Visit note: security firm, patrol vehicle

The customer guards depots and office parks. At night they want to send eyes, a lamp and a voice instead of a man. They need a radio-controlled four-wheeled telepresence rover, driven from the guardroom. We would build about five a year, each to order and fitted out for one site.

What they need:
- It works outdoors in rain and dust all year, and also goes indoors, so no fumes.
- It passes doors 900 mm wide and 2,000 high, and fits a platform lift 1,500 deep. Unladen it weighs at most 125 kg.
- It does 7 km/h, also up a 20% ramp, and turns round in a 5 m wide yard.
- It straddles hoses and stones 60 mm high.
- An open deck takes a 500 by 350 mm case of 10 kg.
- It drives for an hour on level ground between charges. The site's chargers are 36 V and can be set for any common battery.
- The operator sees ahead and behind while driving. One long-range camera looks at least 75° to either side without the rover turning. An overview camera sits at 1 m or higher.
- After an electrical fault it stops by itself within 1.5 m on dry, level ground, and it holds on the 20% ramp without power.
- A bystander can stop it by hand. Two people can push it away when it is dead.
- Their own technician must reach electronics and battery with hand tools.

On our side: a small special-vehicle workshop with machining, welding and assembly. Within an hour's drive we have foundries, moulders, sheet-metal shops, gear cutters, hardening, coating, printing in plastic and metal, rubber, upholstery and circuit-board suppliers.

# The design

**What the ramp asks**

I start from mass. My budget is 97 kg, but adding up the parts from their sizes gives about 111, so I size for 111 plus the 10 kg case. That is 121 kg, or about 300 N a wheel. On a 20% ramp gravity takes 121 × 9.81 × 0.196 = 233 N, and rolling at 5% another 59. On a tyre of 172 mm radius that is 50 N m at the axle.

The first choice is how it turns. Skid steering needs no steered wheels, but it must drag all four tyres sideways: 4 × 0.7 × 297 N × 0.4 m = 333 N m. At a track of 532 that means 108 N m on each side, more than four times the ramp's demand in total. So the front wheels steer and the rear ones drive.

An 800 W brushed gear motor gives 17 N m after its 6.5:1 reducer. A 12-tooth sprocket on it would give 7.8 km/h at 36 V, but only about 6.6 near the controller's 31.5 V cut-off. So it has 13 teeth. With 42 on the axle, the chain brings 53 N m there at 131 rpm, which is 8.5 km/h, and about 7.2 at the cut-off. Lightly loaded, on the level, it would run faster still. The board caps the speed at 7.8, for the fault stop's sake. The motor could sit on the frame, but the axle moves about 43 mm over its travel and the small sprocket stands 157 almost straight above it, so no chain would stay tight. The motor therefore rides on the swing arm. Slots let it slide 8 mm outward on two jack bolts as the chain wears.

I leave out the differential. With one, a wheel on wet grass would lose both drive and parking brake. The price is scrub in bends: 0.7 × 297 N × 0.532 m = 111 N m, which the front tyres must overcome with 138 N of side force. They can, but the turn will widen.

The axle is 42CrMo4, 25 mm thick. With three times the static load on a wheel, the inner end of the drive hub's keyway sees 900 N × 200 mm over 1,250 mm³, or 144 MPa before the notch. One such wheel puts 900 × 315 / 98 = 2.9 kN on a 6005 bearing. The bearings sit in a 55 by 6 tube welded through both arm plates, so no bolted joint takes the arm's twist. Their seats are bored after welding.

**Steering at a standstill**

Each wheel stands 80 mm outside its kingpin. With the front brakes on, turning the wheels at rest would take about 2 × 0.7 × 300 N × 0.085 m = 36 N m. With them off, the wheels roll round the kingpins and only the tyres' patches twist: about 2 × 0.7 × 300 N × 0.03 m = 13. So the service brakes are released at rest. A 10 N m gear motor through 18 and 72 teeth gives 39 N m on the column.

A kerb could still overload the gear motor, so the large gear sits in a friction limiter set to 55 N m; the motor then never sees more than 14. The angle sensor reads the column itself, which stays true after a slip. The column is stainless 304 so as not to disturb the sensor's magnet. The pinion has its own two bearings, and the motor's shaft carries torque alone.

In front, double arms of bent tube and a shock a side give 27 mm up and 11 down at the wheel. Pins run in bronze bushes. Pins and sleeves are 0.4 shorter than the forks they sit in, and the bolts draw these shut.

**Stopping, with and without power**

The motor alone can't hold a dead rover. A spring-applied brake on its tail gives 4 × 6.5 × 3.23 = 84 N m at the axle, against 40 on the ramp. A hand lever releases it for pushing and bars driving meanwhile.

For normal stops, one 500 N actuator under the floor pulls three cables, to two front drums and a rear disc. A yoke rocking on a ball gives each a third. Three actuators would need matching, and would bring three ways to fail. I estimate 105 N m at the wheels; 0.5 g with the case aboard takes 0.5 × 9.81 × 121 × 0.172 = 102. That is thin, so it is to be measured before release; if it falls short, the actuator must be a stronger one.

A single stop button at the rear would be out of reach for whoever stands in the rover's way, so the front wall has one too. Each has two contacts, in series with the other's. One cuts the supply to the contactor, the motor brake and the steering. The other drops the watchdog that keeps the first two switched on.

**Battery, body and rain**

Three sealed 12 V, 18 Ah lead-acid blocks give 36 V and 648 Wh. They weigh 15 kg; lithium would be lighter, but the mass limit doesn't ask for it. They stand low between the axles in their own case, which slides out to the left once its sills are off.

The frame is a ladder of 25 by 2 square steel tube with two round rails under the battery, sawn, bent and welded. At five a year nothing justifies pressing or moulding tools, so the rest follows suit: laser-cut plates, several of which slip over the tubes they are welded to, folded 2 mm aluminium for the body, turned hubs, spun rims. Camera pods and battery ends have shapes that sheet can't give, and are printed in PA12.

The body is a box 1,090 by 650. Its walls step in at the top to an upstand 18.5 high, and the lid and rear housing fit over this, the lid on foam tape. Water would have to climb the upstand. The seam between the two covers lies on a foam strip that drains sideways.

The zoom camera pans ±90° on two thin bearings, so the servo below carries torque only: under 0.2 N m to reach 120°/s in 0.1 s, against 0.6 rated. Four fixed cameras look ahead and behind, and a dome camera tops the mast.

Motors, shocks, brakes, tyres, bearings, cameras and radios are bought; the vehicle board is ours. Leads enter through glands, grommets or panel sockets. Those to the swing arm hang in loops with slack for its travel. The brake cables run in lined sheaths on wide bends.

**Building and reaching it**

Frame first, then column, front corners, the complete swing arm, battery, bumper and the fitted-out body. Steering drive, equipment tray, rear housing, deck lid and wheels follow. For service, the deck lid comes off with six screws and bares tray and steering drive. The roof, also on six, opens the way to fuses and motor controller.

**Check**

Four changes called for below are not yet in the model: it still has the narrower bumper, with no pressure-sensitive edge, its shocks keep their full stroke, and its board has no overspeed trip and no time-out for lost commands.

- Doors: met. 768 wide over the side aerials, which stick out past the tyres, and 1,600 high with the whip.
- Lift: met, 1,312 long over the camera pods, and about 1,360 with the wider bumper that a stop at a touch needs.
- Mass: met on both figures, 97 and 111 kg; to be weighed.
- Speed and ramp: met on the level, with 7.8 km/h, where the board caps it. On the ramp it isn't shown yet: with 7.5 V lost in the motor, 8.5 × 24/28.5 = 7.2 is left near the controller's cut-off, and 53 N m stands against 50. The climb, only 3 N m above an estimated need, is to be tested with the case aboard and the battery low; if it fails, the rover needs a stronger motor. Holding without power is met on a dry ramp, 84 N m against 40, and facing downhill the rear tyres grip to about a quarter of g, against a fifth. Grip on a wet ramp is to be tested, climbing and holding; if it slides, the front wheels need a parking brake too.
- Turning: 800 / tan 27° gives a circle of about 4.3 m over the front corner, or 4.4 with the wider bumper. The solid axle widens it, so to be tested.
- Hoses: met at rest, 72 at the skids. With all shocks fully in, level front prongs on the skids would dip to 57, 3 too low, so their tips are turned up by 5 and stay at 62. The rails then come lowest, at 61 before the tyres squash and under 60 after, so a fully dipped rover misses this. Before release the shocks need stops that end their inward stroke sooner, by as much as the tyres are found to squash: to be tried over a 60 mm stone with the case aboard.
- Deck: met, 616 by 396 inside the rails. All 10 kg on one slat would give 98 × 382 / 8 / 120 = 39 MPa, of some 170 in 6063-T6.
- One hour: about 290 W on the level and 65% of the pack give 1.4 h; to be tested.
- Charging: met, 36 V, with the rover switched off.
- Cameras: met, with two fixed ones each way, ±90° of pan and the dome at 1,150. Turned fully sideways at wide angle, the zoom camera has the floodlight or the whip aerial in part of its picture.
- Radio, lamp and voice: all aboard; range, and speech through the two-way radio, are to be tested.
- No fumes: met, with electric drive and sealed batteries.
- Fault stop: the rear tyres' grip allows about a quarter of g, so some 1.1 m from the capped speed; to be tested. If the cap fails, it is missed: the motor loses up to 210 W / 28 A = 7.5 V at full load but only about 1.3 V on the level, so the rover could reach 8.5 × 34.7/28.5, or about 10.3 km/h, and run on for 1.1 × (10.3/7.8)² = 1.9 m. Before release the board needs an overspeed trip, separate from the cap, that drops the watchdog at 8.5 km/h, for a stop in 1.3. A dead computer or radio must drop it too, within (1.5 − 1.1)/2.17 = 0.18 s of the last command.
- Hand stop: met, with a button on the front wall and one on the rear face.
- Stop at a touch: missed. Nothing on the bumper stops the rover; the operator and two sonars guard the way ahead. Before release the front needs a bumper as wide as the tyres, some 50 ahead of the camera pods and below the sonars, with a pressure-sensitive edge that breaks the same two circuits as the buttons. How the long bar is braced, how it stays out of the sonars' beams and how the edge is wired have to be worked out. Since the rover runs on some 1.1 m after a touch, its speed near people has to be set by test.
- Pushing: met straight ahead, with the release lever pulled: 111 × 9.81 × 0.05 = 54 N, plus the gear motor's drag. Wheels left at full lock must be forced back, against up to the limiter's 55 N m: to be tried.
- Access: met with hand tools.
- Rain and dust: to be tested. The axle bearings rely on their own lips.
- Five a year: met, without moulds or press tools.

design.py (build123d, millimetres) builds the pieces and their assembly, and ends with product, the parts list, where each made piece names the folder of its shop programs. Its other words: bodies: what moves as one, the first standing still; joins: how the copies of a body hold; joints: a tree, each at 0 in the pose drawn; stops: copies that meet at the end of a range; loops: pins that close a linkage; couples: gears, screws, belts and cables; rolls: how it runs on the floor; springs: their two ends; cables: drawn only; order: each copy with the way it comes from, and how far; show: about six seconds of the product at work; along: threaded on before the wire is fixed; carries: the load of its use; yearly: how many are made in a year; spec: the ratings, loads, sizes and flows of such a product; drives: what moves each axis. Part 1 of 5:

FILE: design.py
"""Four-wheeled patrol and telepresence rover. The front is -y, the rover's left is +x."""
import math
from contextlib import contextmanager
from functools import cache

from build123d import *


X, Y, Z = Vector(1, 0, 0), Vector(0, 1, 0), Vector(0, 0, 1)
SIDES = {1: "left", -1: "right"}
LOW = (Align.CENTER, Align.CENTER, Align.MIN)
PITCH = {3: 0.5, 4: 0.7, 5: 0.8, 6: 1, 8: 1.25, 12: 1.75, 14: 2}
CLEAR = {3: 3.4, 4: 4.5, 5: 5.5, 6: 6.6, 8: 8.5}
CLINCH = {5: (6.4, 8.7), 6: (8.75, 11.05)}  # shank and body of self-clinching nuts
RIVET_NUT_D, RIVET_NUT_L, RIVET_NUT_HEAD = 6, 8.7, (9, 1)  # M4, as set
PLAY = 0.05  # off each shaft that runs in a bush
END_PLAY = 0.2  # at each end
TIGHT = 0.02  # each pressed ring's interference
PILOT = 0.04  # the play of a spigot, or of a ring that slides
SLIDE = 0.02  # off each shaft that is pushed by hand into a bearing or hub
SEAT_LEAD = 0.4  # the chamfer at a seat's mouth
FORK_GAP = 0.2  # at each end of what goes between two welded and coated plates; the bolts draw it shut

# Wheels
TYRE_R, TYRE_W, KNOB, KNOB_ROWS = 172, 136, 6, 16  # a 145/70-6 as fitted; frame and battery case leave room for its full 355 x 145
FRONT_Y, REAR_Y, WHEEL_X, AXLE_Z = -385, 415, 266, TYRE_R
RIM_T, RIM_HOLE, BEAD_GRIP = 1.5, 44.4, 1.8
RIM_SEAT, SEAT_TAPER, SEAT_Z = 151.6, math.tan(math.radians(5)), (33, 50)  # the bead seat of an ETRTO code 6 rim
RIM_FORM = [(RIM_HOLE / 2, RIM_T), (55, RIM_T), (59, 24), *((RIM_SEAT / 2 - RIM_T - (SEAT_Z[1] - z) * SEAT_TAPER, z) for z in SEAT_Z), (85, 52), (88, 58)]
WHEEL_BOLT_R, VALVE_R, VALVE_D = 36, 66, 11.5  # the hole takes a TR13 valve
HUB_D, HUB_FLANGE, HUB_NOSE_D, HUB_NOSE = 100, 10, 44, 26
HUB_BACK = -RIM_T - HUB_FLANGE
HUB_WINDOW_D = 18
DRUM_D, DRUM_MOUTH = 90, -36
BEARINGS = {"6002": (15, 32, 9, 20.4), "6005": (25, 47, 12, 32), "6803": (17, 26, 5, 19.9), "6805": (25, 37, 7, 28.8)}  # bore, outside, width, inner ring
BUSHES = {12: (18, 12, 24), 16: (22, 16, 28), 20: (24, 15, 30)}  # bore: outside, length, flange
BUSH_LIP = 3

# Frame: a ladder of square tube under the body, and two round rails under the battery
BOX, BOX_WALL, PLATE_T, CRUSH_D = 25, 2, 4, 11
DECK_Z, DECK_X, DECK_Y = 450, 185, 530
DECK_UNDER = DECK_Z - BOX
RAIL_D, RAIL_X, RAIL_Z, RAIL_BEND, RAIL_END = 22, 32, 101, 44, 290
RAIL_RISE, RAIL_KICK = 20, (-290, -200)  # the rails step up toward the nose between these y
RAIL_TOP = RAIL_Z + RAIL_D / 2
FOOT_Z = RAIL_TOP + RAIL_RISE
PIN_L = 150  # between the plates that carry an arm
NOSE_Y = FRONT_Y - PIN_L / 2 - PLATE_T - RAIL_D / 2
POST_Y = 262
DECK_BARS = [NOSE_Y, FRONT_Y + PIN_L / 2 + BOX / 2, 130, POST_Y, DECK_Y - BOX / 2]
BODY_BOLTS = [(s * DECK_X, y) for s in SIDES for y in (-430, -40, 470)]
GUARD_W, GUARD_H, GUARD_BOLT_X = 330, 195, 120
THICK_T = 8

# Bumper
BUMPER_D, BUMPER_X, BUMPER_Y, BUMPER_BEND = 18, 65, -625, 45
BUMPER_LOW, BUMPER_STAY, BUMPER_MID, BUMPER_TOP = 171, 261, 281, 360
BUMPER_TIP, BUMPER_SWEEP, BUMPER_BOLT_X, STRAP_H = 142, 38, 12, 30
BUMPER_SEAT = NOSE_Y - RAIL_D / 2 - THICK_T
BUMPER_REACH = BUMPER_SEAT - PLATE_T - BUMPER_Y
COPE = 4.5  # a coped tube ends this far short of the axis of the tube that it meets
TUBE_WALL = 2

# Front suspension
INNER_X, OUTER_X, LOWER_Z, UPPER_Z, KINGPIN_X = 55, 150, 150, 250, 186
EYE_D, CARRIER_W, PIN_D, PIN_THREAD = 25, 32, 12, 20
BOW_D, BOW_BEND, BOW_HALF, BOW_COPE = 16, 32, 48, 10
BOW_APEX = OUTER_X - INNER_X - (EYE_D + BOW_D) / 2
SHOCK_L, SHOCK_IN, SHOCK_OUT, SHOCK_EYE, SHOCK_SEATS = 245, 18, 8, 21, (92, 222)
PIN_FIT, CARRIER_FIT, SHOCK_FIT = (gap - 2 * FORK_GAP for gap in (PIN_L, CARRIER_W, SHOCK_EYE))
LUG_L, LUG_W = 30, 25
STEER_PLATE_T, STEER_PLATE_W = 6, 200
SHOCK_TOP = (52, DECK_Z - STEER_PLATE_T - LUG_L)  # x, z
SHOCK_FOOT = (116, SHOCK_TOP[1] - math.sqrt(SHOCK_L**2 - (116 - SHOCK_TOP[0]) ** 2))
BARREL_Z, BARREL_L, CHEEK_R = 195, 44, 10.5
BOSS_D, BOSS_LOW, KINGPIN_D = 28, 158, 16
SPINDLE_D, SPINDLE_TAIL, SPINDLE_COLLAR = 21, 16, 40
STUB = WHEEL_X - KINGPIN_X
DRUM_CAM, DRUM_LEVER, SHEATH_STOP = 33, 35, 36
DRUM_WIRE = -8  # the drum's lever and sheath stop lie inboard of the kingpin, so that the sheath clears the tyre
ANCHOR_W, ANCHOR_L = 16, 42

# Steering
LOCK, STOP_ANGLE = 27, 28
LEVER_Z, LEVER_T, LEVER_L, LEVER_X, TONGUE_W, TONGUE_L = 184, 5, 60, 14, 14, 96
ACKERMANN, ARM_T, BALL_SPACER, BALL_W = 13, 6, 3, 12
BALL_Z = LEVER_Z + LEVER_T + BALL_SPACER + BALL_W / 2
TIE_L, TIE_END, TIE_GRIP, TIE_THREAD = KINGPIN_X - ACKERMANN - LEVER_X, 36, 13, 24
COLUMN_D, COLUMN_TOP, COLUMN_PIN_D, COLUMN_PIN_Z = 20, 494, 6, 204
COLUMN_FOOT = FOOT_Z + THICK_T + BUSH_LIP
LEVER_HUB_D, LEVER_HUB_Z, LEVER_HUB_L = 32, 180, 35
MODULE, PINION_TEETH, GEAR_TEETH, GEAR_FACE, PINION_FACE, BACKLASH = 1.5, 18, 72, 14, 16, 0.08
GEAR_CENTRES = MODULE * (PINION_TEETH + GEAR_TEETH) / 2
GEAR_WINDOWS = (16, 39, 10)  # diameter, radius and number of the windows
LIMITER_D, LIMITER_L, LIMITER_FLANGE, LINING = 58, 40, 8, 3  # the friction torque limiter that carries the gear
LIMITER_BUSH, LIMITER_THREAD, LIMITER_NUT = 40, 35, 6
GEAR_Z = COLUMN_TOP - LIMITER_FLANGE - LINING - GEAR_FACE
CASE_Z, CASE_T, BASE_T = COLUMN_TOP + 2, 12, 6  # gear plate, and base plate on the floor
COLUMN_END = CASE_Z + CASE_T + 2  # its journal centres the gear plate
PILLARS, PILLAR_D, PILLAR_SPIGOT = [(x, y) for x in (-50, 85) for y in (-50, 50)], 14, (10, 4)
STEER_MOTOR_BOLT_R, SENSOR_BOLT_X, CASE_SINK = 22, 16, 6
BOSS_POCKET, PINION_WAY = (33, 4.5), 22  # room for the gear motor's boss, and the hole in the shoulder behind each of the pinion's bearings

# Swing arm and drive
SWING_Y, SWING_Z, SWING_X, SWING_T = 232, 190, 55, 5
REAR_SHOCK_TOP = (POST_Y, DECK_UNDER - LUG_L)  # y, z
REAR_SHOCK_FOOT = (360, REAR_SHOCK_TOP[1] - math.sqrt(SHOCK_L**2 - (360 - POST_Y) ** 2))
HOUSING_D, HOUSING_WALL, HOUSING_X, BEARING_X = 55, 6, 65, 55  # the tube's ends and the bearings' outer faces
AXLE_D, AXLE_WAIST_D, AXLE_END_D, REAR_HUB_BACK = 25, 24.6, 18, -30
AXLE_SEAT = WHEEL_X + HUB_NOSE - 1
AXLE_HALF = AXLE_SEAT + 23
DRIVE_HUB_L, DRIVE_FLANGE, DRIVE_FLANGE_D, DRIVE_SPIGOT, DRIVE_BOLT_R = 45, (13, 21), 80, 40, 31
DISC_X = BEARING_X + DRIVE_FLANGE[1]
CHAIN_PITCH, ROLLER_D, LINKS, BIG_TEETH, SMALL_TEETH = 12.7, 7.77, 54, 42, 13  # 420 chain, 6.35 between its inner plates
SPROCKET_T, TOOTH_CHAMFER = 5.7, (CHAIN_PITCH / 2, 13.5)  # the tooth's section to ANSI B29.1: width, and height and radius of its side chamfers
CHAIN_LEAN, CHAIN_TRIM = 16, (-3, 8)  # the motor slides so far along the chain; 8 takes up 2.2% of wear
DISC_D, DISC_T, DISC_SLOT_R, DISC_SLOTS, DISC_SLOT = 170, 2.6, 56, 48, (14, 3.6)
SENSOR_ANGLE, SENSOR_GAP, SENSOR_L = 110, 1, 48
CALIPER_ANGLE, CALIPER_LUGS = 155, [(100, -26), (100, 26)]
MOTOR_BOLT_R, MOTOR_SPIGOT, MOTOR_SHAFT, MOTOR_D, MOTOR_L = 35, 40, 17, 108, 205
MOTOR_FOOT, JACK_X, JACK_GAP, JACK_THREAD, BRIDGE_W = 65, (30, -40), 12, 12, 50
HOLD_D, HOLD_L, RELEASE_L, RELEASE_W, RELEASE_ANGLE = 87, 36, 70, 12, 25  # the motor's brake and its hand lever
SKID_D, SKID_PATH = 10, [(-78, -32), (-66, -95), (42, -95), (52, -15)]  # about the axle
PRONG = [(0, 10, 0), (0, -25, 0), (-23, -55, 0), (-23, -100, 0)]
PRONG_TURN = 12.6  # about its welded leg; lifts the tip by 5
KEYS = {"6x6x25": (6, 6, 25, 3.5, 2.8), "8x7x32": (8, 7, 32, 4, 3.3)}  # DIN 6885: b, h, l, t1, t2


def pitch_radius(teeth):
    return CHAIN_PITCH / 2 / math.sin(math.pi / teeth)


def chain_centres():
    """The distance between the sprockets at which the chain closes."""
    centres = 160
    for _ in range(20):
        lean = math.asin((pitch_radius(BIG_TEETH) - pitch_radius(SMALL_TEETH)) / centres)
        wrapped = BIG_TEETH * (0.5 + lean / math.pi) + SMALL_TEETH * (0.5 - lean / math.pi)
        centres += ((LINKS - wrapped) * CHAIN_PITCH / 2 / math.cos(lean) - centres) / 2
    return centres, lean


CHAIN_CENTRES, CHAIN_TAPER = chain_centres()
MOTOR_AT = (CHAIN_CENTRES * math.sin(math.radians(CHAIN_LEAN)), CHAIN_CENTRES * math.cos(math.radians(CHAIN_LEAN)))  # about the axle

# Battery case
PACK_Y, PACK_X, PACK_HALF, PACK_H, PACK_TOP, PACK_SEAM = -47, 223, 107, 168, 333, 267
BEARER, ANGLE_T, SILL_W, SILL_H, SILL_END = 30, 3, 50, 40, 108
CLEAT, CLEAT_H, CLEAT_IN, CLEAT_SCREWS = 25, 36, 16, (-8, 8)
PACK_Z, BEARER_HALF, BEARER_Y = RAIL_TOP + ANGLE_T, 225, 112
PACK_BOLTS = [(x, y) for x in (-192, 192) for y in (-93, 93)]
PACK_SCREW_Z, PACK_SCREW_IN, PACK_LID_GAP = (45, 125, 160), 10, 0.3
GRIP_W, GRIP_Z, GRIP_DEPTH = 160, (35, 113), 28
BLOCK, BLOCK_PITCH = (76, 181, 167), 76.5  # 12 V 18 Ah lead-acid block
BLOCK_POLE, BLOCK_STEP = (27, 80), 10  # both poles stand in sunken corners at one end
STRAP_T, STRAP_FOOT, STRAP_GAP = 3, 134, 4
PAD, TOP_PAD = (200, 110, 20), (200, 30, 6)  # foam, before it is squeezed
PACK_GLANDS = [(170, 50), (135, 85)]  # x, height
PACK_FUSE = (160, -45)

# Body
SHEET, STEP, UPSTAND, LID_H, SKIRT_GAP, SCREW_UP = 2, 10, 18.5, 23, 2, 10
COVER_GAP, TAPE = 1.2, (9, 4)  # each side between a cover and its upstands; the foam tape that these squeeze to 2.5
UPSTAND_IN = STEP + SHEET + COVER_GAP
BODY_W, BODY_L, BODY_Z, BODY_H = 650, 1090, 385, 270
BODY_TOP, FLOOR_TOP = BODY_Z + BODY_H, DECK_Z + SHEET
HOUSE_FRONT, HOUSE_W, HOUSE_TOP = 178, BODY_W - 2 * STEP, 815
HOUSE_REAR = BODY_L / 2 - UPSTAND_IN + SHEET  # the housing is pushed forward against the rear upstand
HOUSE_Z, HOUSE_L, HOUSE_Y = BODY_TOP + SKIRT_GAP, HOUSE_REAR - HOUSE_FRONT, (HOUSE_REAR + HOUSE_FRONT) / 2
LID_FRONT, LID_REAR = -BODY_L / 2 + STEP, HOUSE_FRONT - 1
LID_Y, LID_TOP, ROOF_TOP = (LID_FRONT + LID_REAR) / 2, BODY_TOP + LID_H, HOUSE_TOP + LID_H
LID_SCREWS, HOUSE_SCREWS, ROOF_SCREWS = (-480, -180, 120), (225, 355, 485), (250, 465)  # y
BEAM, BEAM_TOP, SEAL_T = 20, BODY_TOP - 5, 10  # lid and housing squeeze the seal on the beam to 7
RACK_W, RACK_L, RACK_Y, RACK_H, RACK_LEG = 622, 402, -231, 35, 25
SLAT_W, SLAT_PITCH, SLATS = 80, 110, 4
RACK_SCREWS = [(x, y * (RACK_L / 2 - 15)) for x in (-250, 250) for y in (-1, 1)]
POD_X, POD_Z, POD_L, POD_TOE, POD_SCREW = 286, 540, 110, 9, 24
BULLET_D, BULLET_L = 24, 80
SONAR_X, SONAR_Z, SONAR_D = 265, 401, 18.5
PLUGS = [(135, 178), (228, 147)]
FLOOR_GLANDS = {"motor plus": (-140, 195), "motor minus": (-124, 226), "motor brake": (-157, 226), "speed sensor": (-72, 305),
                "brake motor": (14, 168), "brake position": (0, 208)}
DRAINS, SONAR_GLAND, TWIN_WAY_R = [(0, -520), (-100, 476)], (120, -515), 2.2  # a twin gland's insert has a hole for each cable
MAIN_SWITCH, CHARGE_SOCKET, STOP_BUTTON = (120, 560), (-60, 560), (-150, 745)  # x, z on the rear faces
FRONT_STOP_Z = 580  # the second stop button, in the middle of the front wall

# Equipment on the housing
SHELF_T, SHELF_FRONT, SHELF_Z, SHELF_LIP = 3, 65, 810, 24
SHELF_SCREWS, SHELF_SCREW_Z = (-270, -90, 130, 230), SHELF_Z - 16
PAN_Y, PAN_ANGLE, PAN_BASE_D, PAN_BASE_H, PAN_BOLT_R, PAN_SCREW_R = 105, -45, 92, 20, 7.5, 35
PAN_SCREW_HOLE = 5  # wide, so that the pan base settles on the servo's axis before its screws are tightened
PAN_COLLAR_D, PAN_COLLAR_H, PAN_HUB_D, PAN_HUB_H = 44, 27, 48, 3
PAN_BEARINGS = (11, PAN_COLLAR_H - BEARINGS["6805"][2])  # above the shelf
SADDLE, SADDLE_AHEAD, SADDLE_SINK, CAMERA_BOLTS = (44, 126, 25), 16, 12, (-70, -52)  # both are reached from below when the camera looks ahead
SERVO, SERVO_OFF, SERVO_POCKET = (40.4, 20), -10.1, (59, 23, 7)
SERVO_SCREWS = [(SERVO_OFF + x, y) for x in (-24.75, 24.75) for y in (-5, 5)]
LAMP, LAMP_X, LAMP_FRONT, LAMP_Z, LAMP_FEET, LAMP_POST = (185, 140), 246, 134, 945, 57, 55
LAMP_POST_Y = LAMP_FRONT + 14
LAMP_BEZEL, PANE_Z = 10, (-4, -2)
PANE_LAP, PANE_ROOM, PANE_BED, PANE_SQUEEZE = 5, 1.5, 1, 0.2
SHELF_GLANDS, WHIP, WHIP_H = [(103, 150), (258, 150)], (-228, 135), 790
SPOT_X, SPOT_DROP = 296, 16.5
RADIO, RADIO_SCREWS, WALL_GROMMET, WALL_GLAND = (-96, 749), (-30, 30), (72, 760), (278, 770)  # x, z
STUBS = {1: [(490, 798)], -1: [(325, 778), (404, 768)]}  # y, z
DOME = (241, 462)
MAST_D, MAST_OFF, MAST_Z, MAST_TOP, MAST_CLAMPS, MAST_CABLE_Z = 30, 20, 660, 1131, (667, 790), 748
ROOF_TIE_X = 45  # two screws lead the mast's load into the roof
MAST_CLAMP, MAST_SCREW_X, MAST_HEAD_D, MAST_HEAD_T, MAST_BOLT_R, DOME_FLANGE = (64, 40, 20), 23, 104, 5, 48, 2

# Inside the body
TRAY, TRAY_Y, BUFFER_H = (370, 390), -80, 20
TRAY_TOP = FLOOR_TOP + BUFFER_H + SHEET
BUFFERS = [(x, y) for x in (-150, 150) for y in (-165, 165)]
BOARD, BOARD_AT, BOARD_T, BOARD_LIFT = (110, 150), (100, 0), 1.6, 10
BOARD_HOLES = [(x * (BOARD[0] / 2 - 5), y * (BOARD[1] / 2 - 5)) for x in (-1, 1) for y in (-1, 0, 1)]
SOCKET_ROWS = (-54, -40, -26, -12, 12, 26, 40, 54, 67, -67)
SOCKETS = {name: (x, y) for x, names in (
    (-42, ("left sonar", "right sonar", "angle sensor", "brake position", "computer", "speed sensor", "throttle", "servo", "charger")),
    (42, ("steering motor", "brake motor", "motor brake", "marker lamp", "floodlight", "stop button", "contactor", "supply", "pack", "front stop")),
) for name, y in zip(names, SOCKET_ROWS)}
TRAY_UNITS = {"Computer": ((-75, -55), (150, 170, 55)), "Radio modem": ((-75, 105), (110, 70, 30))}  # place, size
FLOOR_UNITS = {"Traction controller": ((0, 370), (100, 150, 48)), "Contactor": ((125, 400), (50, 60, 60)),
               "Converter 24 V": ((70, 190), (74, 74, 32)), "Converter 12 V": ((-70, 190), (74, 74, 32)),
               "Fuse box": ((255, 330), (60, 110, 34)), "Charge fuse": ((40, 468), (60, 30, 24))}

# Brake actuator, under the middle of the floor
BRAKE_Y, BRAKE_L, BRAKE_W, BRAKE_T, BRAKE_AXIS, BRAKE_PULL, BRAKE_WIRE_R = -180, 290, 56, 4, 32, 16, 20
ADJUSTER_L, ADJUSTER_OUT, SHEATH_BEND = 30, 16, 70
BRAKE_SCREWS = [(x, y) for x in (-12, 12) for y in (130, 260)]
YOKE_Y, YOKE_D, YOKE_T, YOKE_TILT = 40, 52, 4, 12  # rocking so far, it evens out 6 mm between the cables
YOKE_BALL, YOKE_RING = (8, 13, 8), (16, 5)  # spherical plain bearing GE 8: bore, sphere and width; outside and width
ROD_TIP = YOKE_Y + YOKE_BALL[2] / 2 + BALL_SPACER


# ---------------------------------------------------------------- sketches and features that many pieces share
def at(origin, z=Z, x=None):
    return Location(Plane(origin, x_dir=x, z_dir=z))


def ring(radius, count, start=45):
    return [(radius * math.cos(a), radius * math.sin(a)) for a in (math.radians(start + 360 * k / count) for k in range(count))]


def turned_by(point, angle):
    return tuple(Vector(*point).rotate(Axis.Z, angle))[:2]


def outline(points, plane=Plane.XY):
    """A closed outline; a third number rounds that corner."""
    with BuildSketch(plane, mode=Mode.PRIVATE) as sketch:
        with BuildLine():
            Polyline([p[:2] for p in points], close=True)
        make_face()
        for p in points:
            if len(p) == 3:
                fillet(sketch.vertices().sort_by_distance((p[0], p[1], 0))[0], p[2])
    return sketch.sketch


def both_ways(points):
    """The right half of an outline, with its mirror image."""
    return points + [(-p[0], *p[1:]) for p in reversed(points)]


def spin(points):
    """Revolves a half section of (radius, height) about z."""
    revolve(outline(points, Plane.XZ), Axis.Z)


def bore(d, start, way, depth):
    with Locations(at(start, way)):
        Cylinder(d / 2, depth, align=LOW, mode=Mode.SUBTRACT)


def peg(d, start, way, length):
    with Locations(at(start, way)):
        Cylinder(d / 2, length, align=LOW)


def brick(x, y, z, mode=Mode.ADD):
    with Locations((sum(x) / 2, sum(y) / 2, sum(z) / 2)):
        Box(abs(x[1] - x[0]), abs(y[1] - y[0]), abs(z[1] - z[0]), mode=mode)


def holes(d, points, top=40, depth=80):
    with Locations([(x, y, top - depth) for x, y in points]):
        Cylinder(d / 2, depth, align=LOW, mode=Mode.SUBTRACT)


def tapped(d, start, way, depth):
    """A blind thread, drilled three pitches deeper."""
    bore(d, start, way, depth)
    bore(round(d - PITCH[d], 1), start, way, depth + 3 * PITCH[d])


def hexagon(flats, z, height):
    with BuildSketch(Plane.XY.offset(z), mode=Mode.PRIVATE) as sketch:
        RegularPolygon(flats / 2, 6, major_radius=False)
    extrude(sketch.sketch, height)


def strip(line, t, plane):
    """The section of a folded sheet about its middle line; the inside radius is the thickness."""
    points = [Vector(p) for p in line]
    ways = [(b - a).normalized() for a, b in zip(points, points[1:])]
    faces = []
    for side in (1, -1):
        face = []
        for p, before, after in zip(points, ways[:1] + ways, ways + ways[-1:]):
            q = p + Z.cross(before + after) * (side * t / 2 / (1 + before.dot(after)))
            turn = before.cross(after).Z * side
            face.append((q.X, q.Y) if abs(turn) < 1e-6 else (q.X, q.Y, t if turn > 0 else 2 * t))
        faces += face[::side]
    return outline(faces, plane)


def keyway(key, d, z0, z1):
    """A hub's keyway, toward +x."""
    width, _, _, _, depth = KEYS[key]
    brick((0, d / 2 + depth), (-width / 2, width / 2), (z0, z1), Mode.SUBTRACT)


def key_seat(key, d, z):
    """A shaft's closed keyway, toward +x."""
    width, _, length, depth, _ = KEYS[key]
    with BuildSketch(Plane((d / 2 - depth, 0, z), Z, X), mode=Mode.PRIVATE) as sketch:
        SlotOverall(length, width)
    extrude(sketch.sketch, 2 * depth, mode=Mode.SUBTRACT)


def round_tube(d, wall, length):
    with BuildPart() as tube:
        Cylinder(d / 2, length, align=LOW)
        Cylinder(d / 2 - wall, length, align=LOW, mode=Mode.SUBTRACT)
    return tube.part


def square_tube(length, side=BOX):
    with BuildPart() as tube:
        with BuildSketch():
            RectangleRounded(side, side, 3)
            RectangleRounded(side - 2 * BOX_WALL, side - 2 * BOX_WALL, 3 - BOX_WALL, mode=Mode.SUBTRACT)
        extrude(amount=length / 2, both=True)
    return tube.part


def angle_bar(w, h, length):
    """Heel on the z axis, legs along +x and +y."""
    with BuildPart() as bar:
        extrude(outline([(0, 0), (w, 0), (w, ANGLE_T), (ANGLE_T, ANGLE_T), (ANGLE_T, h), (0, h)]), length / 2, both=True)
    return bar.part


def bent_tube(points, d, wall, radius):
    with BuildPart() as tube:
        with BuildLine() as path:
            FilletPolyline(points, radius=radius)
        with BuildSketch(Plane(Vector(points[0]), z_dir=Vector(points[1]) - Vector(points[0]))):
            Circle(d / 2)
            if wall:
                Circle(d / 2 - wall, mode=Mode.SUBTRACT)
        sweep(path=path.line)
    return tube.part


def folded_tray(w, l, h):
    """A sheet with four flanges toward +z."""
    t = SHEET
    with BuildPart() as tray:
        for plane, a, b in ((Plane.XZ, w / 2, l / 2), (Plane.YZ, l / 2, w / 2)):
            extrude(strip([(t / 2 - a, h), (t / 2 - a, t / 2), (a - t / 2, t / 2), (a - t / 2, h)], t, plane), b - 2 * t, both=True)
        for s in SIDES:
            brick((s * w / 2, s * (w / 2 - t)), (t + 0.3 - l / 2, l / 2 - t - 0.3), (2 * t + 1, h))
            brick((t + 0.3 - w / 2, w / 2 - t - 0.3), (s * l / 2, s * (l / 2 - t)), (2 * t + 1, h))
    return tray.part


def stepped_wall(length, height, butts):
    """Outer face on z = 0, up along y. Its top steps in to an upstand that a lid fits over. butts: it stands between its neighbours.
    The ledges meet in a mitre, and the corner's weld also fills the relief at the upstand's bend."""
    t, half, seam = SHEET, length / 2, 0.2
    near, far, end = 2 * t + seam, UPSTAND_IN - t - seam, half - UPSTAND_IN - (t + seam) * butts
    with BuildPart() as wall:
        line = [(0, t / 2), (height - t / 2, t / 2), (height - t / 2, UPSTAND_IN + t / 2), (height + UPSTAND, UPSTAND_IN + t / 2)]
        extrude(strip(line, t, Plane.YZ), half - t * butts, both=True)
        start = [(half + 1, -1), (half - near - seam, -1)] if butts else [(half + 1, near)]
        mitre = start + [(half - near - seam, near), (half - far - seam, far), (end, far), (end, 2 * UPSTAND_IN), (half + 1, 2 * UPSTAND_IN)]
        for s in SIDES:
            extrude(outline([(s * x, z) for x, z in mitre], Plane.XZ.offset(near - height)), 2 * UPSTAND, dir=Y, mode=Mode.SUBTRACT)
    return wall.part


def gear_outline(teeth):
    """Involute teeth; the first is centred on +x."""
    r = MODULE * teeth / 2
    base, root, tip = r * math.cos(math.radians(20)), r - 1.25 * MODULE, r + MODULE
    involute = lambda radius: math.tan(math.acos(base / radius)) - math.acos(base / radius)
    half = lambda radius: (math.pi * MODULE / 2 - BACKLASH) / 2 / r + involute(r) - involute(max(radius, base))
    point = lambda radius, a: (radius * math.cos(a), radius * math.sin(a))
    low, step = max(base, root), 2 * math.pi / teeth
    with BuildSketch(mode=Mode.PRIVATE) as sketch:
        with BuildLine():
            for a in (k * step for k in range(teeth)):
                for s in (-1, 1):
                    ThreePointArc(*(point(q, a + s * half(q)) for q in (low, r, tip)))
                    if low > root:
                        Line(point(root, a + s * half(low)), point(low, a + s * half(low)))
                ThreePointArc(point(tip, a - half(tip)), point(tip, a), point(tip, a + half(tip)))
                ThreePointArc(point(root, a + half(low)), point(root, a + step / 2), point(root, a + step - half(low)))
        make_face()
    return sketch.sketch


def sprocket_flank(teeth):
    """The bottom of the roller seat on +x, and the two ends of the straight flank beside it."""
    r, seat, span, flank = pitch_radius(teeth), ROLLER_D / 2 + 0.15, math.radians(65 - 45 / teeth), 5.2
    end = (r - seat * math.cos(span), seat * math.sin(span))
    return (r - seat, 0), end, (end[0] + flank * math.sin(span), end[1] + flank * math.cos(span))


def tip_radius(teeth):
    return math.hypot(*sprocket_flank(teeth)[2])


def chamfer_teeth(teeth, z):
    """Both sides of a sprocket that stands on z."""
    tip, (high, radius) = tip_radius(teeth), TOOTH_CHAMFER
    with BuildSketch(Plane.XZ, mode=Mode.PRIVATE) as section:
        with BuildLine():
            low, top = (JernArc((tip - high, face), (1, 0), radius, turn) for face, turn in ((z, 32), (z + SPROCKET_T, -32)))
            Polyline(low @ 0, (0, z), (0, z + SPROCKET_T), top @ 0)
            Line(low @ 1, top @ 1)
        make_face()
    revolve(section.sketch, Axis.Z, mode=Mode.INTERSECT)


def sprocket_outline(teeth):
    """Roller seats, straight flanks and flat tips; the first seat is centred on +x."""
    bottom, end, tip = sprocket_flank(teeth)
    with BuildSketch(mode=Mode.PRIVATE) as sketch:
        with BuildLine():
            for a in (360 * k / teeth for k in range(teeth)):
                ThreePointArc(turned_by((end[0], -end[1]), a), turned_by(bottom, a), turned_by(end, a))
                Polyline(turned_by(end, a), turned_by(tip, a), turned_by((tip[0], -tip[1]), a + 360 / teeth), turned_by((end[0], -end[1]), a + 360 / teeth))
        make_face()
    return sketch.sketch


def unit_screws(size):
    """The two tapped holes under a boxed unit."""
    return [(s * (size[0] / 2 - 12), s * (size[1] / 2 - 12)) for s in (-1, 1)]


def shifted(points, by):
    return [(x + by[0], y + by[1]) for x, y in points]


# ---------------------------------------------------------------- frame
def make_deck_rail():
    with BuildPart() as rail:
        add(square_tube(2 * DECK_Y))
        for _, y in BODY_BOLTS[:3]:
            bore(CRUSH_D + 0.1, (-BOX, 0, y), X, 2 * BOX)
    return rail.part


def make_deck_bar():
    return square_tube(2 * DECK_X - BOX)


def make_tail_bar():
    with BuildPart() as bar:
        add(square_tube(2 * DECK_X - BOX))
        for s in SIDES:
            bore(CRUSH_D + 0.1, (-BOX, 0, s * GUARD_BOLT_X), X, 2 * BOX)
    return bar.part


def make_crush_tube():
    """Keeps a bolt from squashing the square tube"""
    return round_tube(CRUSH_D, (CRUSH_D - CLEAR[6]) / 2, BOX)


def make_rear_post():
    return square_tube(DECK_UNDER - RAIL_TOP - BOX)


def make_rear_sill():
    return square_tube(PIN_L + 2 * (PLATE_T + BOX))


LOWER_RAIL = [(0, DECK_UNDER - RAIL_Z, 0), (0, RAIL_RISE, 0), (RAIL_KICK[0] - NOSE_Y, RAIL_RISE, 0), (RAIL_KICK[1] - NOSE_Y, 0, 0), (RAIL_END - NOSE_Y, 0, 0)]


def make_lower_rail():
    return bent_tube(LOWER_RAIL, RAIL_D, TUBE_WALL, RAIL_BEND)


ARM_PIVOTS = [(s * INNER_X, z - LOWER_Z) for s in SIDES for z in (LOWER_Z, UPPER_Z)]
ARM_RISE = UPPER_Z - LOWER_Z


def make_front_bulkhead():
    edge, clear = INNER_X + 14, RAIL_X + RAIL_D / 2 + 1
    with BuildPart() as plate:
        extrude(outline(both_ways([(clear, 16, 3), (clear, -14, 3), (edge, -14, 10), (edge, 18, 10), (clear, 36, 10),
                                   (clear, ARM_RISE - 32, 10), (edge, ARM_RISE - 14, 10), (edge, ARM_RISE + 16, 10)])), PLATE_T, dir=Z)
        extrude(outline(both_ways([(24, 32, 6), (24, ARM_RISE - 6, 6)])), PLATE_T, dir=Z, mode=Mode.SUBTRACT)
        holes(CLEAR[8], ARM_PIVOTS)
    return plate.part


def make_rear_bulkhead():
    """The sides of its lower window are the steering stops."""
    edge, stop = INNER_X + 15, math.radians(STOP_ANGLE)
    window = (PIN_L / 2 + PLATE_T) * math.tan(stop) + TONGUE_W / 2 / math.cos(stop)
    rail, top = RAIL_Z + RAIL_RISE - LOWER_Z, DECK_UNDER - LOWER_Z
    with BuildPart() as plate:
        extrude(outline(both_ways([(54, rail + 4), (edge, -14, 10), (edge, top)])), PLATE_T, dir=Z)
        for half, low, high in ((window, 22, ARM_RISE - 22), (48, ARM_RISE + 25, top - 25)):
            extrude(outline(both_ways([(half, low, 6), (half, high, 6)])), PLATE_T, dir=Z, mode=Mode.SUBTRACT)
        holes(RAIL_D + 0.2, [(s * RAIL_X, rail) for s in SIDES])
        holes(CLEAR[8], ARM_PIVOTS)
    return plate.part


def make_steering_plate():
    with BuildPart() as plate:
        brick((-STEER_PLATE_W / 2, STEER_PLATE_W / 2), (NOSE_Y + BOX / 2 - FRONT_Y, PIN_L / 2), (0, STEER_PLATE_T))
        with BuildSketch():  # windows
            with GridLocations(1, 96, 1, 2):
                RectangleRounded(68, 36, 10)
            with GridLocations(164, 1, 2, 1):
                SlotOverall(76, 20, rotation=90)
        extrude(amount=STEER_PLATE_T, mode=Mode.SUBTRACT)
        holes(BUSHES[20][0], [(0, 0)])
        holes(6, PILLARS)
    return plate.part


def make_foot_plate():
    with BuildPart() as plate:
        with BuildSketch():
            RectangleRounded(2 * RAIL_X + 12, 60, 6)
            Circle(BUSHES[16][0] / 2, mode=Mode.SUBTRACT)
        extrude(amount=THICK_T)
    return plate.part


def make_nose_plate():
    with BuildPart() as plate:
        with BuildSketch():
            RectangleRounded(2 * RAIL_X + 12, STRAP_H, 4)
        extrude(amount=THICK_T)
        holes(8, [(s * BUMPER_BOLT_X, 0) for s in SIDES])
    return plate.part


def make_shock_lug():
    with BuildPart() as lug:
        extrude(outline(both_ways([(LUG_W / 2, -LUG_L), (LUG_W / 2, LUG_W / 2, 12)])), PLATE_T, dir=Z)
        holes(CLEAR[8], [(0, 0)])
    return lug.part


def make_swing_lug():
    post = POST_Y - SWING_Y
    with BuildPart() as lug:
        extrude(outline([(post + 6, -35), (post + 6, 35), (post - 14, 35), (-16, 14, 12), (-16, -14, 12), (post - 14, -35)]), PLATE_T, dir=Z)
        holes(CLEAR[8], [(0, 0)])
    return lug.part


def make_tray_bearer():
    with BuildPart() as bearer:
        add(angle_bar(BEARER, BEARER, 2 * BEARER_HALF))
        for x, y in PACK_BOLTS[1::2]:
            bore(CLEAR[6], (BEARER_Y - y, -1, x), Y, 10)
    return bearer.part


def side_sill(s):
    front, rear = -BEARER_Y, SILL_END - PACK_Y
    with BuildPart() as sill:
        with Locations((0, 0, s * (front + rear) / 2)):
            add(angle_bar(SILL_W, SILL_H, rear - front))
        for x, y in PACK_BOLTS[2:]:
            bore(CLEAR[6], (BEARER_HALF + ANGLE_T - x, -1, y), Y, 10)
        for z in CLEAT_SCREWS:
            bore(CLEAR[4], (-1, SILL_H - CLEAT_H / 2 + z, s * (rear + ANGLE_T - CLEAT_IN)), X, 5)
    return sill.part


def make_sill_cleat():
    with BuildPart() as cleat:
        add(angle_bar(CLEAT, CLEAT, CLEAT_H))
        for z in CLEAT_SCREWS:
            bore(CLEAR[4], (CLEAT_IN, -1, z), Y, 5)
    return cleat.part


def make_left_sill():
    return side_sill(1)


def make_right_sill():
    return side_sill(-1)


def make_rear_guard():
    with BuildPart() as guard:
        line = [(BOX / 2 - 2, SHEET / 2), (-GUARD_H + BOX / 2, SHEET / 2), (-GUARD_H + BOX / 2, 18)]
        extrude(strip(line, SHEET, Plane.YZ), GUARD_W / 2, both=True)
        holes(CLEAR[6], [(s * GUARD_BOLT_X, 0) for s in SIDES])
    return guard.part


# ---------------------------------------------------------------- bumper
BUMPER_UPRIGHT = [(BUMPER_REACH, 0, 0), (0, 0, 0), (0, BUMPER_TOP - BUMPER_LOW - COPE, 0)]
BUMPER_BAR = [(-BUMPER_TIP, BUMPER_SWEEP, 0), (-BUMPER_X - 25, 0, 0), (BUMPER_X + 25, 0, 0), (BUMPER_TIP, BUMPER_SWEEP, 0)]


def make_bumper_upright():
    with BuildPart() as upright:
        add(bent_tube(BUMPER_UPRIGHT, BUMPER_D, TUBE_WALL, BUMPER_BEND))
        holes(BUMPER_D, [(0, BUMPER_TOP - BUMPER_LOW)])
    return upright.part


def make_bumper_bar():
    return bent_tube(BUMPER_BAR, BUMPER_D, TUBE_WALL, BUMPER_BEND)


def coped_tube(length, copes):
    with BuildPart() as tube:
        peg(BUMPER_D, (COPE, 0, 0), X, length - COPE * len(copes))
        bore(BUMPER_D - 2 * TUBE_WALL, (0, 0, 0), X, length)
        holes(BUMPER_D, [(x, 0) for x in copes])
    return tube.part


def make_bumper_rung():
    return coped_tube(2 * BUMPER_X, (0, 2 * BUMPER_X))


def make_bumper_stay():
    return coped_tube(BUMPER_REACH, (0,))


def make_bumper_strap():
    with BuildPart() as strap:
        with BuildSketch():
            RectangleRounded(2 * BUMPER_X + STRAP_H, STRAP_H, 12)
        extrude(amount=PLATE_T)
        holes(CLEAR[8], [(s * BUMPER_BOLT_X, 0) for s in SIDES])
        holes(5, [(s * BUMPER_X, 0) for s in SIDES])  # vents for the welded tubes
    return strap.part


# ---------------------------------------------------------------- front suspension
ARM_BOW = [(BOW_COPE, -BOW_HALF, 0), (BOW_APEX, -BOW_HALF, 0), (BOW_APEX, BOW_HALF, 0), (BOW_COPE, BOW_HALF, 0)]
LONG_EYE, SHORT_EYE = (length - 2 * (BUSH_LIP + END_PLAY) for length in (PIN_FIT, CARRIER_FIT))


def make_arm_bow():
    with BuildPart() as bow:
        add(bent_tube(ARM_BOW, BOW_D, TUBE_WALL, BOW_BEND))
        bore(EYE_D, (0, -PIN_L / 2, 0), Y, PIN_L)
    return bow.part


def make_long_eye():
    return round_tube(EYE_D, (EYE_D - BUSHES[12][0]) / 2, LONG_EYE)


def make_short_eye():
    return round_tube(EYE_D, (EYE_D - BUSHES[12][0]) / 2, SHORT_EYE)


def make_arm_web():
    """Carries the shock's foot from the lower arm's eye to its bow."""
    x, z = SHOCK_FOOT[0] - INNER_X, SHOCK_FOOT[1] - LOWER_Z
    with BuildPart() as web:
        extrude(outline([(5, -8), (BOW_APEX - 3, -5), (BOW_APEX - 1, z + 12, 10), (x - 10, z + 12, 10), (5, 15)]), PLATE_T, dir=Z)
        holes(EYE_D + 0.1, [(0, 0)])
        holes(BOW_D + 0.1, [(BOW_APEX, 0)])
        holes(CLEAR[8], [(x, z)])
    return web.part


def make_pivot_pin():
    r = (PIN_D - PLAY) / 2
    with BuildPart() as pin:
        spin([(0, 0), (r - 0.6, 0), (r, 0.6), (r, PIN_FIT - 0.6), (r - 0.6, PIN_FIT), (0, PIN_FIT)])
        tapped(8, (0, 0, 0), Z, PIN_THREAD)
        tapped(8, (0, 0, PIN_FIT), -Z, PIN_THREAD)
    return pin.part


def sleeve(inner, outer, length, c=0.3):
    r = outer / 2
    with BuildPart() as part:
        spin([(inner / 2, 0), (r - c, 0), (r, c), (r, length - c), (r - c, length), (inner / 2, length)])
    return part.part


def make_pivot_sleeve():
    return sleeve(8.2, PIN_D - PLAY, CARRIER_FIT, 0.6)


def make_shock_sleeve():
    return sleeve(8.2, PIN_D - PLAY, SHOCK_FIT, 0.6)


def make_carrier_barrel():
    return round_tube(CARRIER_W, (CARRIER_W - BUSHES[16][0]) / 2, BARREL_L)


def make_carrier_cheek():
    r, reach, low, high = CHEEK_R, KINGPIN_X - OUTER_X + 3, BARREL_Z + 3 - LOWER_Z, BARREL_Z + BARREL_L - 3 - LOWER_Z
    with BuildPart() as cheek:
        extrude(outline([(-r, -r, 10), (r, -r, 10), (r, low, 3), (reach, low, 3), (reach, high, 3), (r + 8, high, 6),
                         (r, ARM_RISE + r, 9), (-r, ARM_RISE + r, 10)]), PLATE_T, dir=Z)
        holes(CLEAR[8], [(0, 0), (0, ARM_RISE)])
    return cheek.part


KINGPIN_SHOULDER = BARREL_Z - BUSH_LIP - AXLE_Z
KINGPIN_SEAT = BARREL_Z + BARREL_L + BUSH_LIP + 2 * END_PLAY - AXLE_Z
STUD_L = 19  # M12 for washer and lock nut


def make_kingpin():
    r, big, low, top = (KINGPIN_D - PLAY) / 2, BOSS_D / 2, BOSS_LOW - AXLE_Z, KINGPIN_SEAT + STUD_L
    with BuildPart() as pin:
        spin([(0, low), (big - 1, low), (big, low + 1), (big, KINGPIN_SHOULDER), (r, KINGPIN_SHOULDER), (r, KINGPIN_SEAT - 0.4),
              (r - 0.4, KINGPIN_SEAT), (6, KINGPIN_SEAT), (6, top - 1.2), (4.8, top), (0, top)])
        bore(SPINDLE_TAIL, (-BOSS_D, 0, 0), X, 2 * BOSS_D)
    return pin.part


def make_spindle():
    tail, seat, end, tip = (SPINDLE_TAIL - PLAY) / 2, (BEARINGS["6002"][0] - SLIDE) / 2, STUB + HUB_NOSE - 1.5, STUB + HUB_NOSE + STUD_L
    with BuildPart() as spindle:
        spin([(0, -11), (tail - 0.5, -11), (tail, -10.5), (tail, BOSS_D / 2), (SPINDLE_D / 2, BOSS_D / 2), (SPINDLE_D / 2, SPINDLE_COLLAR), (seat, SPINDLE_COLLAR),
              (seat, end - 0.5), (seat - 0.5, end), (6, end), (6, tip - 1.2), (4.8, tip), (0, tip)])
    return spindle.part


def make_brake_anchor():
    """Its tongue lies in the slot of the drum brake's back plate, and takes the braking torque."""
    with BuildPart() as anchor:
        with BuildSketch():
            Circle(SPINDLE_D / 2 + 7)
            with Locations((-ANCHOR_L / 2, 0)):
                RectangleRounded(ANCHOR_L, ANCHOR_W, 2)
            Circle(SPINDLE_D / 2 + 0.15, mode=Mode.SUBTRACT)
        extrude(amount=LEVER_T)
    return anchor.part


def make_steering_arm():
    """Cranked, to clear the carrier at full lock."""
    x, y = -ACKERMANN, LEVER_L
    with BuildPart() as arm:
        extrude(outline([(-8, 0), (13, 0), (11, 42, 20), (x + 9, y + 11, 9), (x - 11, y + 11, 10), (x - 11, y - 8, 10), (-8, 36, 10)]), ARM_T, dir=Z)
        Cylinder(BOSS_D / 2 + 5, ARM_T, align=LOW)
        holes(BOSS_D + 0.2, [(0, 0)])
        holes(CLEAR[8], [(x, y)])
    return arm.part


def make_front_hub():
    """Hub and brake drum in one; z = 0 is the wheel's middle."""
    _, seat, width, _ = BEARINGS["6002"]
    r, nose, big, drum = (seat - TIGHT) / 2, HUB_NOSE_D / 2, HUB_D / 2, DRUM_D / 2
    with BuildPart() as hub:
        spin([(drum + 1, DRUM_MOUTH), (big - 1, DRUM_MOUTH), (big, DRUM_MOUTH + 1), (big, -RIM_T - 1), (big - 1, -RIM_T), (nose, -RIM_T),
              (nose, HUB_NOSE - 1), (nose - 1, HUB_NOSE), (r + 0.5, HUB_NOSE), (r, HUB_NOSE - 0.5), (r, HUB_NOSE - width), (r - 2, HUB_NOSE - width),
              (r - 2, HUB_BACK + width), (r, HUB_BACK + width), (r, HUB_BACK + 0.5), (r + 0.5, HUB_BACK), (drum, HUB_BACK), (drum, DRUM_MOUTH + 1)])
        holes(8, ring(WHEEL_BOLT_R, 4))
    return hub.part


def collared_spacer(inner, outer, collar, length):
    """Its collar keeps it in line with the bearings until the shaft is in."""
    r, low, high = outer / 2, length / 2 - 1.5, length / 2 + 1.5
    with BuildPart() as spacer:
        spin([(inner / 2, 0), (r - 0.3, 0), (r, 0.3), (r, low), (collar / 2, low), (collar / 2, high), (r, high), (r, length - 0.3), (r - 0.3, length), (inner / 2, length)])
    return spacer.part


def make_hub_spacer():
    _, seat, width, _ = BEARINGS["6002"]
    return collared_spacer(15.2, 20, seat - 4.5, HUB_NOSE - HUB_BACK - 2 * width)


def rim_line():
    with BuildLine(mode=Mode.PRIVATE) as line:
        FilletPolyline(RIM_FORM, radius=4)
    return line.wire()


def make_rim_half():
    with BuildPart() as rim:
        with BuildSketch(Plane.XZ):
            with BuildLine():
                add(rim_line())
                offset(amount=RIM_T, side=Side.RIGHT)
            make_face()
        revolve(axis=Axis.Z)
        holes(CLEAR[8], ring(WHEEL_BOLT_R, 4))
        bore(VALVE_D, VALVE_AT + VALVE_WAY * 4, -VALVE_WAY, 8)
    return rim.part


WELL = Vector(RIM_FORM[3][0] - RIM_FORM[2][0], 0, RIM_FORM[3][1] - RIM_FORM[2][1])
VALVE_AT = Vector(RIM_FORM[2][0], 0, RIM_FORM[2][1]) + WELL * ((VALVE_R - RIM_FORM[2][0]) / WELL.X)
VALVE_WAY = WELL.cross(Y).normalized()

# ---------------------------------------------------------------- steering
COLUMN_SEAT = -BUSHES[16][1] - 2 * END_PLAY
GEAR_KEY_Z = COLUMN_TOP - LIMITER_L / 2


def make_column():
    """z = 0 is the shoulder that stands on the foot bush."""
    r, foot, top, low = (COLUMN_D - PLAY) / 2, (KINGPIN_D - PLAY) / 2, COLUMN_TOP - COLUMN_FOOT, COLUMN_SEAT - STUD_L + 1.5
    journal, end = (PIN_D - PLAY) / 2, COLUMN_END - COLUMN_FOOT
    with BuildPart() as column:
        spin([(0, low), (4.8, low), (6, low + 1.2), (6, COLUMN_SEAT), (foot - 0.4, COLUMN_SEAT), (foot, COLUMN_SEAT + 0.4), (foot, 0), (r - 0.4, 0),
              (r, 0.4), (r, top - 0.5), (r - 0.5, top), (journal, top), (journal, end - 1), (journal - 1, end), (0, end)])
        bore(6.1, (0, 0, end), -Z, 1.5)  # for the angle sensor's magnet
        bore(COLUMN_PIN_D, (-COLUMN_D, 0, COLUMN_PIN_Z - COLUMN_FOOT), X, 2 * COLUMN_D)
        key_seat("6x6x25", COLUMN_D, GEAR_KEY_Z - COLUMN_FOOT)
    return column.part


def make_lever_hub():
    with BuildPart() as hub:
        add(round_tube(LEVER_HUB_D, (LEVER_HUB_D - COLUMN_D) / 2, LEVER_HUB_L))
        bore(COLUMN_PIN_D, (-LEVER_HUB_D, 0, COLUMN_PIN_Z - LEVER_HUB_Z), X, 2 * LEVER_HUB_D)
    return hub.part


def make_steering_lever():
    side = LEVER_X + 10
    with BuildPart() as lever:
        extrude(outline(both_ways([(22, -22, 21), (side, LEVER_L + 9, 9), (TONGUE_W / 2, LEVER_L + 11, 3), (TONGUE_W / 2, TONGUE_L, 2)])), LEVER_T, dir=Z)
        holes(LEVER_HUB_D + 0.2, [(0, 0)])
        holes(CLEAR[8], [(s * LEVER_X, LEVER_L) for s in SIDES])
    return lever.part


TIE_ROD_L = TIE_L - 2 * (TIE_END - TIE_GRIP)


def make_tie_rod():
    with BuildPart() as rod:
        end = [(0, 0), (3.2, 0), (4, 0.8), (4, TIE_THREAD), (5, TIE_THREAD), (6, TIE_THREAD + 1)]
        spin(end + [(r, TIE_ROD_L - z) for r, z in reversed(end)])
    return rod.part


def make_ball_spacer():
    return round_tube(11.5, 1.65, BALL_SPACER)


def make_steering_gear():
    """It is centred on the torque limiter's bush, and gripped between its linings."""
    r = LIMITER_BUSH / 2
    with BuildPart() as gear:
        extrude(gear_outline(GEAR_TEETH), GEAR_FACE, dir=Z)
        holes(2 * r, [(0, 0)])
        chamfer(gear.edges().filter_by(GeomType.CIRCLE).filter_by(lambda edge: abs(edge.radius - r) < 0.01), SEAT_LEAD)
        holes(GEAR_WINDOWS[0], ring(*GEAR_WINDOWS[1:]))
    return gear.part


PINION_BORE, PINION_FLAT = 12.04, 5.02  # a sliding fit on the gear motor's flatted shaft
BASE_TOP = FLOOR_TOP + BASE_T
PINION_TEETH_Z = GEAR_Z + (GEAR_FACE - PINION_FACE) / 2 - BASE_TOP


def pinion_section(tip):
    """A journal at each end, whose shoulder touches the bearing's inner ring alone. The body stays under the teeth's roots, for the hob."""
    d, _, width, inner = BEARINGS["6803"]
    r, shoulder, body, span = (d - SLIDE) / 2, inner / 2 - 0.2, 11.25, CASE_Z - BASE_TOP - 2 * END_PLAY
    end = [(r - 0.5, 0.5 - width), (r, 1 - width), (r, 0), (shoulder, 0), (shoulder, 1), (body, 1)]
    teeth = [(body, PINION_TEETH_Z), (tip, PINION_TEETH_Z), (tip, PINION_TEETH_Z + PINION_FACE), (body, PINION_TEETH_Z + PINION_FACE)]
    return end + teeth + [(x, span - z) for x, z in reversed(end)]

def make_steering_pinion():
    """It runs between two bearings of its own, so the gear motor's shaft carries torque alone. z = 0 is its lower shoulder."""
    section = pinion_section(MODULE * (PINION_TEETH - 2.6) / 2)
    low, high = section[0][1], section[-1][1]
    with BuildPart() as pinion:
        spin([(0, low), *section, (0, high)])
        with BuildSketch(Plane.XY.offset(PINION_TEETH_Z)):
            add(gear_outline(PINION_TEETH))
        extrude(amount=PINION_FACE)
        with BuildSketch(Plane.XY.offset(low)):
            Circle(PINION_BORE / 2)
            split(bisect_by=Plane.YZ.offset(PINION_FLAT), keep=Keep.BOTTOM)
        extrude(amount=high - low, mode=Mode.SUBTRACT)
    return pinion.part


def case_outline(waist):
    """An ear for each pillar; between the ears, the edge comes in to that distance from the column."""
    (x0, _), (x1, y) = PILLARS[0], PILLARS[-1]
    half = [(x1 + 14, y + 10, 9), (x1 - 8, y + 10, 6), (GEAR_CENTRES - 24, waist, 20), (-8, waist, 20), (x0 + 6, y + 10, 6), (x0 - 10, y + 10, 9), (x0 - 10, y - 6, 6)]
    return outline(half + [(-waist, 0, 20)] + [(u, -v, r) for u, v, r in reversed(half)])


PINION_SEAT = BEARINGS["6803"][1] - TIGHT
SENSOR_BOLTS, STEER_MOTOR_BOLTS = [(s * SENSOR_BOLT_X, 0) for s in SIDES], shifted(ring(STEER_MOTOR_BOLT_R, 4), (GEAR_CENTRES, 0))
SINKS = {3: 6, 5: 9.5}  # counterbores for cap screws


def gear_plate_blank():
    with BuildPart() as blank:
        extrude(case_outline(26), CASE_T, dir=Z)
    return blank.part


def pinion_seat(z, way):
    """For one of the pinion's bearings, from the face at z."""
    with Locations(at((GEAR_CENTRES, 0, z), way)):
        Cylinder(PINION_SEAT / 2, BEARINGS["6803"][2], align=LOW, mode=Mode.SUBTRACT)
        Cone(PINION_SEAT / 2 + SEAT_LEAD, PINION_SEAT / 2, SEAT_LEAD, align=LOW, mode=Mode.SUBTRACT)
    holes(PINION_WAY, [(GEAR_CENTRES, 0)])


def make_gear_plate():
    """The seats of the column's bush and of the pinion's upper bearing set the gears' distance. The gear motor is centred by its shaft."""
    with BuildPart() as plate:
        add(gear_plate_blank())
        holes(BUSHES[12][0], [(0, 0)])
        pinion_seat(0, Z)
        bore(BOSS_POCKET[0], (GEAR_CENTRES, 0, CASE_T), -Z, BOSS_POCKET[1])
        for d, points, sink, depth in ((6, PILLARS, PILLAR_SPIGOT[0], PILLAR_SPIGOT[1] + 1), (5, STEER_MOTOR_BOLTS, SINKS[5], CASE_SINK), (3, SENSOR_BOLTS, SINKS[3], CASE_SINK)):
            holes(CLEAR[d], points)
            holes(sink, points, depth, depth)
    return plate.part


def base_plate_blank():
    with BuildPart() as blank:
        extrude(case_outline(40), BASE_T, dir=Z)
        holes(LIMITER_D + 4, [(0, 0)])
    return blank.part


def make_base_plate():
    """Holds the pinion's lower bearing; the pillars' spigots keep it in line with the gear plate."""
    with BuildPart() as plate:
        add(base_plate_blank())
        pinion_seat(BASE_T, -Z)
        holes(PILLAR_SPIGOT[0], PILLARS)
    return plate.part


def make_gear_pillar():
    r, spigot, length = (PILLAR_SPIGOT[0] - SLIDE) / 2, PILLAR_SPIGOT[1], CASE_Z - BASE_TOP
    end = [(CLEAR[6] / 2, -spigot), (r - 0.4, -spigot), (r, 0.4 - spigot), (r, 0), (PILLAR_D / 2 - 0.3, 0), (PILLAR_D / 2, 0.3)]
    with BuildPart() as pillar:
        spin(end + [(x, length - z) for x, z in reversed(end)])
    return pillar.part


# ---------------------------------------------------------------- swing arm and drive; plates are drawn about the axle
SWING_PIVOT = (SWING_Y - REAR_Y, SWING_Z - AXLE_Z)
SWING_BAR = (REAR_SHOCK_FOOT[0] - REAR_Y, REAR_SHOCK_FOOT[1] - LUG_L - BOX / 2 - AXLE_Z)


def swing_plate(top):
    y, z = SWING_PIVOT
    with BuildPart() as plate:
        with BuildSketch():
            add(outline([(y - 21, z + 21, 20), (y - 21, z - 19, 20), (y + 45, z - 26, 30), (SWING_BAR[0] - 22, SWING_BAR[1] - 19, 15),
                         (30, SWING_BAR[1] - 19, 30), (62, -35, 20), *top]))
            with Locations(SWING_PIVOT):
                Circle(EYE_D / 2 + 0.1, mode=Mode.SUBTRACT)
            Circle(HOUSING_D / 2 + 0.1, mode=Mode.SUBTRACT)
            with Locations((SWING_BAR[0], REAR_SHOCK_FOOT[1] - AXLE_Z)):
                Circle(10, mode=Mode.SUBTRACT)  # lets the shock's bolt in
            with Locations(SWING_BAR):
                Circle(3, mode=Mode.SUBTRACT)  # vent for the cross tube
        extrude(amount=SWING_T)
    return plate.part


def make_motor_plate():
    """The motor's holes are slots along the chain, to tension it."""
    (y, z), (low, high) = MOTOR_AT, CHAIN_TRIM
    with BuildPart() as plate:
        add(swing_plate([(y + 50, z - 20, 40), (y + 48, z + 52, 36), (y - 48, z + 52, 36), (-45, 48, 30)]))
        with BuildSketch(Plane(Pos(y, z) * Rot(0, 0, 90 - CHAIN_LEAN) * Pos((low + high) / 2, 0))):
            SlotCenterToCenter(high - low, MOTOR_SPIGOT + 0.4)
            with Locations(ring(MOTOR_BOLT_R, 4)):
                SlotCenterToCenter(high - low, CLEAR[6])
        extrude(amount=SWING_T, mode=Mode.SUBTRACT)
    return plate.part


CALIPER_BOLTS = [turned_by(p, CALIPER_ANGLE) for p in CALIPER_LUGS]
SENSOR_AT = turned_by((DISC_SLOT_R, 0), SENSOR_ANGLE)


def make_brake_plate():
    with BuildPart() as plate:
        add(swing_plate([(62, 30, 20), (58, 76, 10), (-6, 95, 20), (-92, 80, 15), (-128, 44, 20)]))
        holes(CLEAR[6], CALIPER_BOLTS)
        holes(12.2, [SENSOR_AT])
    return plate.part


def make_motor_bridge():
    """Joins the two plates under the motor. Its jack bolts tension the chain, and carry the motor's tail"""
    with BuildPart() as bridge:
        Box(2 * SWING_X, BRIDGE_W, SWING_T, align=LOW)
        holes(CLEAR[8], [(x, 0) for x in JACK_X])
    return bridge.part


def make_swing_bar():
    return square_tube(2 * SWING_X)


SKID = [(y, z, 0) for y, z in SKID_PATH]


def make_skid():
    return bent_tube(SKID, SKID_D, 0, 20)


def make_skid_prong():
    return bent_tube(PRONG, SKID_D, 0, 20)


HOUSING_SEAT, HOUSING_MOUTH = BEARINGS["6005"][1] - TIGHT, BEARINGS["6005"][1] + 0.5


def housing_section(seat):
    """The inside of one end."""
    r, mouth, shoulder = seat / 2, HOUSING_MOUTH / 2, BEARING_X - BEARINGS["6005"][2]
    return [(HOUSING_D / 2 - HOUSING_WALL, shoulder), (r, shoulder), (r, BEARING_X + seat - HOUSING_SEAT), (mouth, BEARING_X + HOUSING_MOUTH - HOUSING_SEAT),
            (mouth, HOUSING_X - 0.5), (mouth + 0.5, HOUSING_X)]


def make_axle_housing(seat=HOUSING_SEAT):
    """A tube through both plates, welded all round: it takes the swing arm's twist."""
    end = housing_section(seat) + [(HOUSING_D / 2 - 0.5, HOUSING_X), (HOUSING_D / 2, HOUSING_X - 0.5)]
    with BuildPart() as housing:
        spin(end + [(x, -z) for x, z in reversed(end)])
    return housing.part


DRIVE_KEY_X, WHEEL_KEY_X = HOUSING_X + 1 + KEYS["8x7x32"][2] / 2, WHEEL_X
AXLE_LAND, AXLE_STEP = BEARING_X + DRIVE_HUB_L - 1, WHEEL_X + REAR_HUB_BACK - 1
